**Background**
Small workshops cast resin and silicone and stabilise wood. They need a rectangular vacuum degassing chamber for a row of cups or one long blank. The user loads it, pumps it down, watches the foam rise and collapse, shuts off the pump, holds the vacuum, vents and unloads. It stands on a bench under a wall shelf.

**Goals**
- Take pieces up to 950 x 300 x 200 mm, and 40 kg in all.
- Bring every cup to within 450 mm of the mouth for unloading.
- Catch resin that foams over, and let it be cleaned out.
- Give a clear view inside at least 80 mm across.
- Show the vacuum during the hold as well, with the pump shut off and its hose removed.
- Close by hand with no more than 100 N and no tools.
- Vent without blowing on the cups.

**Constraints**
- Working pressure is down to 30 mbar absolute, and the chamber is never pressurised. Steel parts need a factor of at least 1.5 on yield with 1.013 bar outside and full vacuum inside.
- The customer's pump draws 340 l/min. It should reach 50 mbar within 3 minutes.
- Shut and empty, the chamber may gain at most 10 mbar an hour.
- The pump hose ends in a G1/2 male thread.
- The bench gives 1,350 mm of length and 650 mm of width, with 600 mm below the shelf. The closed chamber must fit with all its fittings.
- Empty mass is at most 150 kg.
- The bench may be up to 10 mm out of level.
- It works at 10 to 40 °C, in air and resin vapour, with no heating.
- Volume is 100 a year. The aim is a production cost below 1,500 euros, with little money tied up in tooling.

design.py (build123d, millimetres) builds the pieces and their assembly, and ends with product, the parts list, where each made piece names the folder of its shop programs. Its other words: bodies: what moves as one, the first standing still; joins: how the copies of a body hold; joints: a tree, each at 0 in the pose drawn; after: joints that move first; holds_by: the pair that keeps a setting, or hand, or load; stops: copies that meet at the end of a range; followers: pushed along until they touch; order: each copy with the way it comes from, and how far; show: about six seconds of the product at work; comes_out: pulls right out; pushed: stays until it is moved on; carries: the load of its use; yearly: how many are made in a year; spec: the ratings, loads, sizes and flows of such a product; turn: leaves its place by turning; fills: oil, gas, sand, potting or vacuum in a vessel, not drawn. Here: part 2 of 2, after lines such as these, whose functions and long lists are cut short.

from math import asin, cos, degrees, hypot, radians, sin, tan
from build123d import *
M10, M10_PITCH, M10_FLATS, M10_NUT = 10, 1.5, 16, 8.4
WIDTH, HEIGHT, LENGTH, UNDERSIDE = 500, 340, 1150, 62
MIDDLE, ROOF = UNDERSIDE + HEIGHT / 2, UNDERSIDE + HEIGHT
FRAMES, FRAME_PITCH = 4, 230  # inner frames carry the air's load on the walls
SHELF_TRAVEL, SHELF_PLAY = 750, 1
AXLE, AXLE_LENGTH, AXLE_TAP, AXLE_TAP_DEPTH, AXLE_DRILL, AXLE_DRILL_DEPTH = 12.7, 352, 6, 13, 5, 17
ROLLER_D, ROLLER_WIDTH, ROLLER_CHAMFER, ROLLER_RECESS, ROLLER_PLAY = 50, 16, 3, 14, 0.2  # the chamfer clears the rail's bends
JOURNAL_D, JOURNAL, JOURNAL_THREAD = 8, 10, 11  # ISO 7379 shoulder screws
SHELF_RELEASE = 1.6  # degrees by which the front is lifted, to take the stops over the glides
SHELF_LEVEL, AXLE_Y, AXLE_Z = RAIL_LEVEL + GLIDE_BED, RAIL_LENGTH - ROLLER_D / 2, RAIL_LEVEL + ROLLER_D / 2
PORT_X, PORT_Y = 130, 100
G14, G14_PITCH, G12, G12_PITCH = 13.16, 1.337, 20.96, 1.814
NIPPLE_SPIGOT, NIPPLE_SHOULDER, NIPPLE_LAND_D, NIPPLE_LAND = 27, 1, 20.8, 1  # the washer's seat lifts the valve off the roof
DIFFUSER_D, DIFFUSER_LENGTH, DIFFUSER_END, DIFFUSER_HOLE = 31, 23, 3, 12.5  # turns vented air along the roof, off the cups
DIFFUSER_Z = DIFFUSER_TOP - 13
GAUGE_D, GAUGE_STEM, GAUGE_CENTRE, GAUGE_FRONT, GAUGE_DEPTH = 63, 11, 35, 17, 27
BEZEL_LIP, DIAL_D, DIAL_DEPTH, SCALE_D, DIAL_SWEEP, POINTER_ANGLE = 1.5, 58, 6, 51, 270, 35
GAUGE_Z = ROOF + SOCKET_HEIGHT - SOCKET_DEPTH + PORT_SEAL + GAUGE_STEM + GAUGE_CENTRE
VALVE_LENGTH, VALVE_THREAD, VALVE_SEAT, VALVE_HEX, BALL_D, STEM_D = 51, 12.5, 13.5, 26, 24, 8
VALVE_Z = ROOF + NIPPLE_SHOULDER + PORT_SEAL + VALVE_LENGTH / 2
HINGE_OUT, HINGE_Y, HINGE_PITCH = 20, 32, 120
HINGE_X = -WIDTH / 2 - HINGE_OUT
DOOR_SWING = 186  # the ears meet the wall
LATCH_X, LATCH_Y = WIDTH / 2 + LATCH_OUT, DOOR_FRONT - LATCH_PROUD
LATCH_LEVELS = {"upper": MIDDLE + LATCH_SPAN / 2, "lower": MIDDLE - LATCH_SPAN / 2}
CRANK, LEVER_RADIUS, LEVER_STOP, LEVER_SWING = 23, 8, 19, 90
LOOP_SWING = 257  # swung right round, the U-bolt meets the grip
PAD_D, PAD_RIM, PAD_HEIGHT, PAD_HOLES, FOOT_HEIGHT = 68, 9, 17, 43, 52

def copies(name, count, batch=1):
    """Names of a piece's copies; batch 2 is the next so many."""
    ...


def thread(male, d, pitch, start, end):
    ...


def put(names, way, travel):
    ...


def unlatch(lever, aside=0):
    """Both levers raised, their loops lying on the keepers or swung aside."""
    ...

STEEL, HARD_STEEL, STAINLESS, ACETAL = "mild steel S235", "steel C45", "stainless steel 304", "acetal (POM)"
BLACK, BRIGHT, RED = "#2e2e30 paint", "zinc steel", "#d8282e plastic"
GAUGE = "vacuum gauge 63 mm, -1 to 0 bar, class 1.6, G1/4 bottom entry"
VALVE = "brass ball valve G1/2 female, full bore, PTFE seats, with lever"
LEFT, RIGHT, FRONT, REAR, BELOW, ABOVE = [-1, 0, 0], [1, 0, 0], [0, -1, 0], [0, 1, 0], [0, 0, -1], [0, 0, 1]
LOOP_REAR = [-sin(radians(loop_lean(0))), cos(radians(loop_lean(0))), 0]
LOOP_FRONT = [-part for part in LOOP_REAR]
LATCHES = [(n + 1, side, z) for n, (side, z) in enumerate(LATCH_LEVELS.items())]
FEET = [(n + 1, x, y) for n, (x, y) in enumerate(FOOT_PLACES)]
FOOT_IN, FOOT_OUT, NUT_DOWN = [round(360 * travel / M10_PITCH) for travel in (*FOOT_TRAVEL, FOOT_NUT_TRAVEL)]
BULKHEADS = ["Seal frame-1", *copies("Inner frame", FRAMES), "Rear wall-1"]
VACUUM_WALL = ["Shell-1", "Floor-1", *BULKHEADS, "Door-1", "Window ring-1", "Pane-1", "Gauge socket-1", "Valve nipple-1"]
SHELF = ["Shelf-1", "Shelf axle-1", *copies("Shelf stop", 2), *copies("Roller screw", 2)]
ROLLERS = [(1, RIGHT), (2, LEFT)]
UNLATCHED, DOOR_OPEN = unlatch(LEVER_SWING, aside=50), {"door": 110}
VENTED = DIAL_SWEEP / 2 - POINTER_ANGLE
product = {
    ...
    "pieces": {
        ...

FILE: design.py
        "Latch screw": {"bought": "ISO7380 M4x8", "finish": "blackened steel"},
        "Pivot clip": {"bought": "DIN6799 4", "finish": BRIGHT},
        "Cross pin clip": {"bought": "DIN6799 6", "finish": BRIGHT},
        "U-bolt nut": {"bought": "ISO4032 M4"},
        "U-bolt lock nut": {"bought": "ISO10511 M4"},
        "Glide screw": {"bought": "ISO7380 M4x8", "material": STAINLESS, "finish": "stainless steel"},
        "Roller screw": {"bought": "shoulder screw ISO 7379, shoulder 8 x 10, thread M6", "material": STAINLESS, "finish": "stainless steel",
                         "threads": [thread(True, AXLE_TAP, 1, [0, 0, -JOURNAL], [0, 0, -JOURNAL - JOURNAL_THREAD])]},
        "Gauge seal": {"bought": "copper sealing washer EN 837, 5.2 x 9.5 x 1.5", "material": "copper", "finish": "copper"},
        "Gauge case": {"bought": GAUGE, "material": STAINLESS, "finish": "chrome", "grams": 130,
                       "threads": [thread(True, G14, G14_PITCH, [0, -GAUGE_CENTRE, -GAUGE_FRONT], [0, -GAUGE_CENTRE - GAUGE_STEM, -GAUGE_FRONT])]},
        "Gauge dial": {"bought": GAUGE, "finish": "light grey paint", "grams": 6},
        "Gauge pointer": {"bought": GAUGE, "finish": "black paint", "grams": 0.1},
        "Gauge gasket": {"bought": GAUGE, "material": "rubber NBR", "finish": "black rubber"},
        "Gauge glass": {"bought": GAUGE, "material": "glass", "finish": "clear", "grams": 12},
        "Valve seal": {"bought": "copper sealing washer DIN 7603 A, 21 x 26 x 1.5", "material": "copper", "finish": "copper"},
        "Valve body": {"bought": VALVE, "material": "brass CW617N", "finish": "brass", "grams": 140,
                       "threads": [thread(False, G12, G12_PITCH, [0, 0, end * VALVE_LENGTH / 2], [0, 0, end * (VALVE_LENGTH / 2 - VALVE_THREAD)])
                                   for end in (1, -1)]},
        "Valve lever": {"bought": VALVE, "finish": BRIGHT, "grams": 60},
        "Valve sleeve": {"bought": VALVE, "finish": RED, "grams": 3},
    },
    "bodies": {
        "chamber": ["Shell-1"],  # the hinge bolts are free to turn, and to float in the lugs' slots
        "door": ["Door-1", *copies("Rib", 4), "Window ring-1", "Pane seal-1", "Pane-1", "Pane liner-1", "Pane washer-1", "Retainer-1",
                 *copies("Eye bolt", 3), *copies("Ear washer", 6), *copies("Ear nut", 6),
                 *copies("Upper bracket", 2), *copies("Lower bracket", 2), *copies("Latch screw", 8)],
        # The pivot pin is free to turn in both lever and brackets
        **{f"{side} lever": [f"Latch lever-{n}", f"Latch grip-{n}", f"Pivot pin-{n}", f"Pivot clip-{n}"] for n, side, z in LATCHES},
        **{f"{side} loop": [f"Cross pin-{n}", f"U-bolt-{n}", *copies("Cross pin clip", 2, n), *copies("U-bolt nut", 2, n),
                            *copies("U-bolt lock nut", 2, n)] for n, side, z in LATCHES},
        "shelf": SHELF,
        **{f"roller {n}": [f"Shelf roller-{n}"] for n, way in ROLLERS},
        "ball": ["Valve lever-1", "Valve sleeve-1"],
        "pointer": ["Gauge pointer-1"],
        **{f"{piece.lower()} {n}": [f"{piece}-{n}"] for piece in ("Foot", "Foot nut") for n, x, y in FEET},
    },
    "joins": [
        # MIG, and TIG on the shelf, whose four corners are welded tight; the beads are not drawn
        ["Floor-1", "Shell-1", "weld"],  # square butts with a root gap, run from both sides before the inner frames go in
        # The seal frame is sealed inside and stitched outside, the inner frames are stitched, the rear wall is welded right through
        *[[piece, wall, "weld"] for piece in BULKHEADS for wall in ("Shell-1", "Floor-1")],
        *[[rail, frame, "weld"] for rail in copies("Shelf rail", 2) for frame in BULKHEADS[:-1]],
        *[[piece, "Shelf-1", "weld"] for piece in ["Shelf axle-1", *copies("Shelf stop", 2)]],
        *[[piece, "Floor-1", "weld"] for piece in copies("Foot boss", 4)],
        *[[piece, "Door-1", "weld"] for piece in ["Window ring-1", *copies("Rib", 4)]],
        # TIG with 309L filler, the ports from inside; these stay bright under masking
        *[[piece, "Shell-1", "weld"] for piece in ["Gauge socket-1", "Valve nipple-1", *copies("Hinge lug", 6), *copies("Keeper", 2)]],
        *[[f"Latch grip-{n}", f"Latch lever-{n}", "glue"] for n, side, z in LATCHES],
        # Both are tightened on their copper washers; anaerobic thread sealant locks them
        ["Valve body-1", "Valve nipple-1", "glue"],
        ["Gauge case-1", "Gauge socket-1", "glue"],
        ["Door seal-1", "Seal frame-1", "press"],  # thumbed in dry, and peeled out for renewal
    ],
    "joints": [
        # Both latches hold it shut, and open it swings freely; the ear nuts set its gap, and vacuum draws it 1 mm straight in
        {"name": "door", "type": "hinge", "on": "chamber", "moves": "door", "at": [HINGE_X, HINGE_Y, MIDDLE], "axis": BELOW,
         "range": [0, DOOR_SWING], "after": UNLATCHED, "holds_by": ["U-bolt-1", "Keeper-1"]},
        # Past centre, the seal's push holds the lever on its stop
        *[{"name": f"{side} lever", "type": "hinge", "on": "door", "moves": f"{side} lever", "at": [LATCH_X, LATCH_Y, z], "axis": ABOVE,
           "range": [0, LEVER_SWING], "holds_by": [f"Latch lever-{n}", f"Upper bracket-{n}"]} for n, side, z in LATCHES],
        # Its nuts set the loop's pull to about 400 N; it slides out of its hook as the lever rises, and is then swung aside
        *[{"name": f"{side} loop", "type": "hinge", "on": f"{side} lever", "moves": f"{side} loop", "at": [LATCH_X, LATCH_Y - CRANK, z],
           "axis": ABOVE, "range": [-LOOP_SWING, 0]} for n, side, z in LATCHES],
        # The rails hold its tail down all the way; it passes its stops only when its front is lifted, for cleaning
        {"name": "shelf", "type": "slide", "on": "chamber", "moves": "shelf", "at": [0, 0, SHELF_LEVEL], "axis": FRONT,
         "range": [0, SHELF_TRAVEL], "after": {**UNLATCHED, **DOOR_OPEN}},
        *[{"name": f"roller {n}", "type": "hinge", "on": "shelf", "moves": f"roller {n}", "axis": RIGHT,
           "at": [way[0] * (AXLE_LENGTH + JOURNAL) / 2, AXLE_Y, AXLE_Z]} for n, way in ROLLERS],
        {"name": "valve", "type": "hinge", "on": "chamber", "moves": "ball", "at": [PORT_X, PORT_Y, VALVE_Z], "axis": REAR,
         "range": [0, 90], "holds_by": ["Valve lever-1", "Valve body-1"]},  # by the friction of its seats
        {"name": "gauge", "type": "hinge", "on": "chamber", "moves": "pointer", "at": [-PORT_X, PORT_Y - GAUGE_FRONT + DIAL_DEPTH, GAUGE_Z],
         "axis": REAR, "range": [VENTED - DIAL_SWEEP, VENTED], "holds_by": "load"},
        # In levelling the pad stays on the ground and the chamber's corner moves
        *[{"name": f"foot {n}", "type": "screw", "on": "chamber", "moves": f"foot {n}", "at": [x, y, FOOT_HEIGHT], "axis": BELOW,
           "pitch": M10_PITCH, "range": [FOOT_IN, FOOT_OUT], "after": {f"foot nut {n}": NUT_DOWN}, "comes_out": True,
           "holds_by": [f"Foot nut-{n}", f"Foot boss-{n}"]} for n, x, y in FEET],
        *[{"name": f"foot nut {n}", "type": "screw", "on": f"foot {n}", "moves": f"foot nut {n}", "at": [x, y, FOOT_HEIGHT], "axis": BELOW,
           "pitch": M10_PITCH, "range": [0, NUT_DOWN], "holds_by": [f"Foot nut-{n}", f"Foot boss-{n}"]} for n, x, y in FEET],
    ],
    "followers": [{"joint": f"{side} loop", "between": [f"U-bolt-{n}", f"Keeper-{n}"], "pushed": True} for n, side, z in LATCHES],
    "stops": [
        {"joint": "door", "at": 0, "between": ["Door-1", "Door seal-1"]},
        {"joint": "door", "at": DOOR_SWING, "between": ["Door-1", "Shell-1"]},
        *[{"joint": f"{side} lever", "at": angle, "between": [f"Latch lever-{n}", f"Upper bracket-{n}"]}
          for n, side, z in LATCHES for angle in (0, LEVER_SWING)],
        {"joint": "shelf", "at": 0, "between": ["Shelf roller-1", "Rear wall-1"]},
        {"joint": "shelf", "at": SHELF_TRAVEL, "between": ["Shelf stop-1", "Shelf glide-1"]},
        *[{"joint": "valve", "at": angle, "between": ["Valve lever-1", "Valve body-1"]} for angle in (0, 90)],
        *[{"joint": f"foot {n}", "at": FOOT_IN, "between": [f"Foot-{n}", "Floor-1"]} for n, x, y in FEET],
        *[{"joint": f"foot nut {n}", "at": NUT_DOWN, "between": [f"Foot nut-{n}", f"Foot-{n}"]} for n, x, y in FEET],
    ],
    "order": [  # threaded parts are screwed in along their straight moves
        {"put": ["Shell-1"]},
        put(["Gauge socket-1"], ABOVE, 30),
        put(["Valve nipple-1"], BELOW, HEIGHT + 30),
        put(["Seal frame-1"], FRONT, 30),
        put(["Floor-1"], BELOW, 30),
        {"group": "frames", "steps": [
            {"put": copies("Inner frame", FRAMES)},
            {"put": copies("Shelf rail", 2), "path": [[0, 0, 10], [0, -LENGTH, 0]]},
        ]},
        put(["@frames"], REAR, LENGTH),
        put(["Rear wall-1"], REAR, 30),
        put(copies("Foot boss", 4), BELOW, 30),
        put(copies("Hinge lug", 6), LEFT, 30),
        put(copies("Keeper", 2), RIGHT, 30),  # the welded chamber is now milled, leak-tested and coated
        {"group": "door", "steps": [
            {"put": ["Door-1"]},
            put(copies("Rib", 4), FRONT, 30),
            put(["Window ring-1"], REAR, 30),  # the welded door is now milled, bored, threaded and coated
            *[put([piece], FRONT, 60) for piece in ("Pane liner-1", "Pane seal-1", "Pane-1", "Pane washer-1", "Retainer-1")],
            put(copies("Lower bracket", 2), FRONT, 40),
            put(copies("Upper bracket", 2), FRONT, 40),
            put(copies("Latch screw", 8), FRONT, 40),
        ]},
        *[step for n, x, y in FEET for step in (
            {"group": f"foot {n}", "steps": [{"put": [f"Foot-{n}"]}, put([f"Foot nut-{n}"], ABOVE, 30)]},
            put([f"@foot {n}"], BELOW, 30))],
        put(["Door seal-1"], FRONT, 30),
        {"put": copies("Shelf glide", 2), "path": [[0, 0, 5], [0, -100, 0]]},
        {"put": copies("Glide screw", 4), "path": [[0, 0, 30], [0, -100, 0]]},
        {"group": "shelf", "steps": [
            {"put": ["Shelf-1"]},
            put(["Shelf axle-1"], REAR, 30),
            put(copies("Shelf stop", 2), BELOW, 30),  # the welded shelf is now coated
            *[put([f"{piece}-{n}"], way, 30) for n, way in ROLLERS for piece in ("Shelf roller", "Roller screw")],
        ]},
        {**put(["@shelf"], FRONT, LENGTH + 10), "turn": {"at": [0, AXLE_Y, AXLE_Z], "axis": LEFT, "angle": SHELF_RELEASE}},
        put(copies("Eye bolt", 3), LEFT, 40),
        put(copies("Thrust washer", 6), LEFT, 40),
        put(copies("Hinge bolt", 3), ABOVE, 50),
        put(copies("Hinge washer", 3), BELOW, 20),
        put(copies("Lock nut", 3), BELOW, 20),
        put(copies("Ear nut", 3, 2), FRONT, 40),
        put(copies("Ear washer", 3, 2), FRONT, 40),
        put(["@door"], FRONT, 60),
        put(copies("Ear washer", 3), FRONT, 40),
        put(copies("Ear nut", 3), FRONT, 40),
        put(copies("Latch lever", 2), FRONT, 40),
        put(copies("Latch grip", 2), LEFT, 30),
        put(copies("Pivot pin", 2), ABOVE, 20),
        put(copies("Pivot clip", 2), LEFT, 8),
        put(copies("Cross pin", 2), ABOVE, 40),
        put(copies("Cross pin clip", 4), LEFT, 12),
        *[step for n, side, z in LATCHES for step in (
            {"group": f"{side} loop", "steps": [{"put": [f"U-bolt-{n}"]}, put(copies("U-bolt nut", 2, n), LOOP_FRONT, 30)]},
            put([f"@{side} loop"], LOOP_REAR, 20),
            put(copies("U-bolt lock nut", 2, n), LOOP_FRONT, 20))],
        put(["Gauge seal-1", "Valve seal-1"], ABOVE, 30),
        put(["Gauge case-1", "Gauge dial-1", "Gauge pointer-1", "Gauge gasket-1", "Gauge glass-1"], ABOVE, 30),
        put(["Valve body-1", "Valve lever-1", "Valve sleeve-1"], ABOVE, 30),
    ],
    "show": [
        {"move": {"gauge": VENTED - 0.97 * DIAL_SWEEP}, "seconds": 1},
        {"move": {"valve": 90}, "seconds": 0.7},
        {"move": {"valve": 0, "gauge": VENTED}, "seconds": 1},
        *[{"move": unlatch(angle), "seconds": 0.2, "steady": True} for angle in (25, 45, 65)],
        {"move": UNLATCHED, "seconds": 0.7},
        {"move": DOOR_OPEN, "seconds": 1.3},
        {"move": {"shelf": SHELF_TRAVEL, **{f"roller {n}": round(degrees(2 * SHELF_TRAVEL / ROLLER_D)) for n, way in ROLLERS}}, "seconds": 1.3},
    ],
    "carries": [{"on": ["Shelf-1"], "newtons": 500}],
    "fills": [{"in": "Shell-1", "of": "vacuum", "litres": 180}],
    "spec": {
        "mates": [["Valve body-1", "G1/2", [PORT_X, PORT_Y, VALVE_Z + VALVE_LENGTH / 2], ABOVE],
                  ["Valve nipple-1", "G1/2"], ["Gauge socket-1", "G1/4"]],
        "vacuum": VACUUM_WALL,
        "wetted": [*VACUUM_WALL, *SHELF, *copies("Shelf roller", 2), *copies("Shelf rail", 2), *copies("Shelf glide", 2),
                   *copies("Glide screw", 4), "Door seal-1", "Pane seal-1", "Gauge seal-1", "Gauge case-1",
                   "Valve seal-1", "Valve body-1", "Valve lever-1"],
        "meets": ["air", "resin vapour"], "mbar": 30, "range_c": [10, 40], "grams": 130000,
        "bar": 1.013,  # from outside only: the chamber is never pressurised
        "loads": [{"in": "Shell-1", "bar": -1.013}, *[{"joint": f"{side} lever", "newtons": 100} for side in LATCH_LEVELS]],
        "flows": [{"of": "air", "bar": -1, "in": [PORT_X + DIFFUSER_D / 2 - 2, PORT_Y, ROOF + NIPPLE_SHOULDER + DIFFUSER_Z],
                   "out": [PORT_X, PORT_Y, VALVE_Z + VALVE_LENGTH / 2 - 2], "open": {"valve": 0}, "shut": {"valve": 90}, "bore": 12}],
    },
}
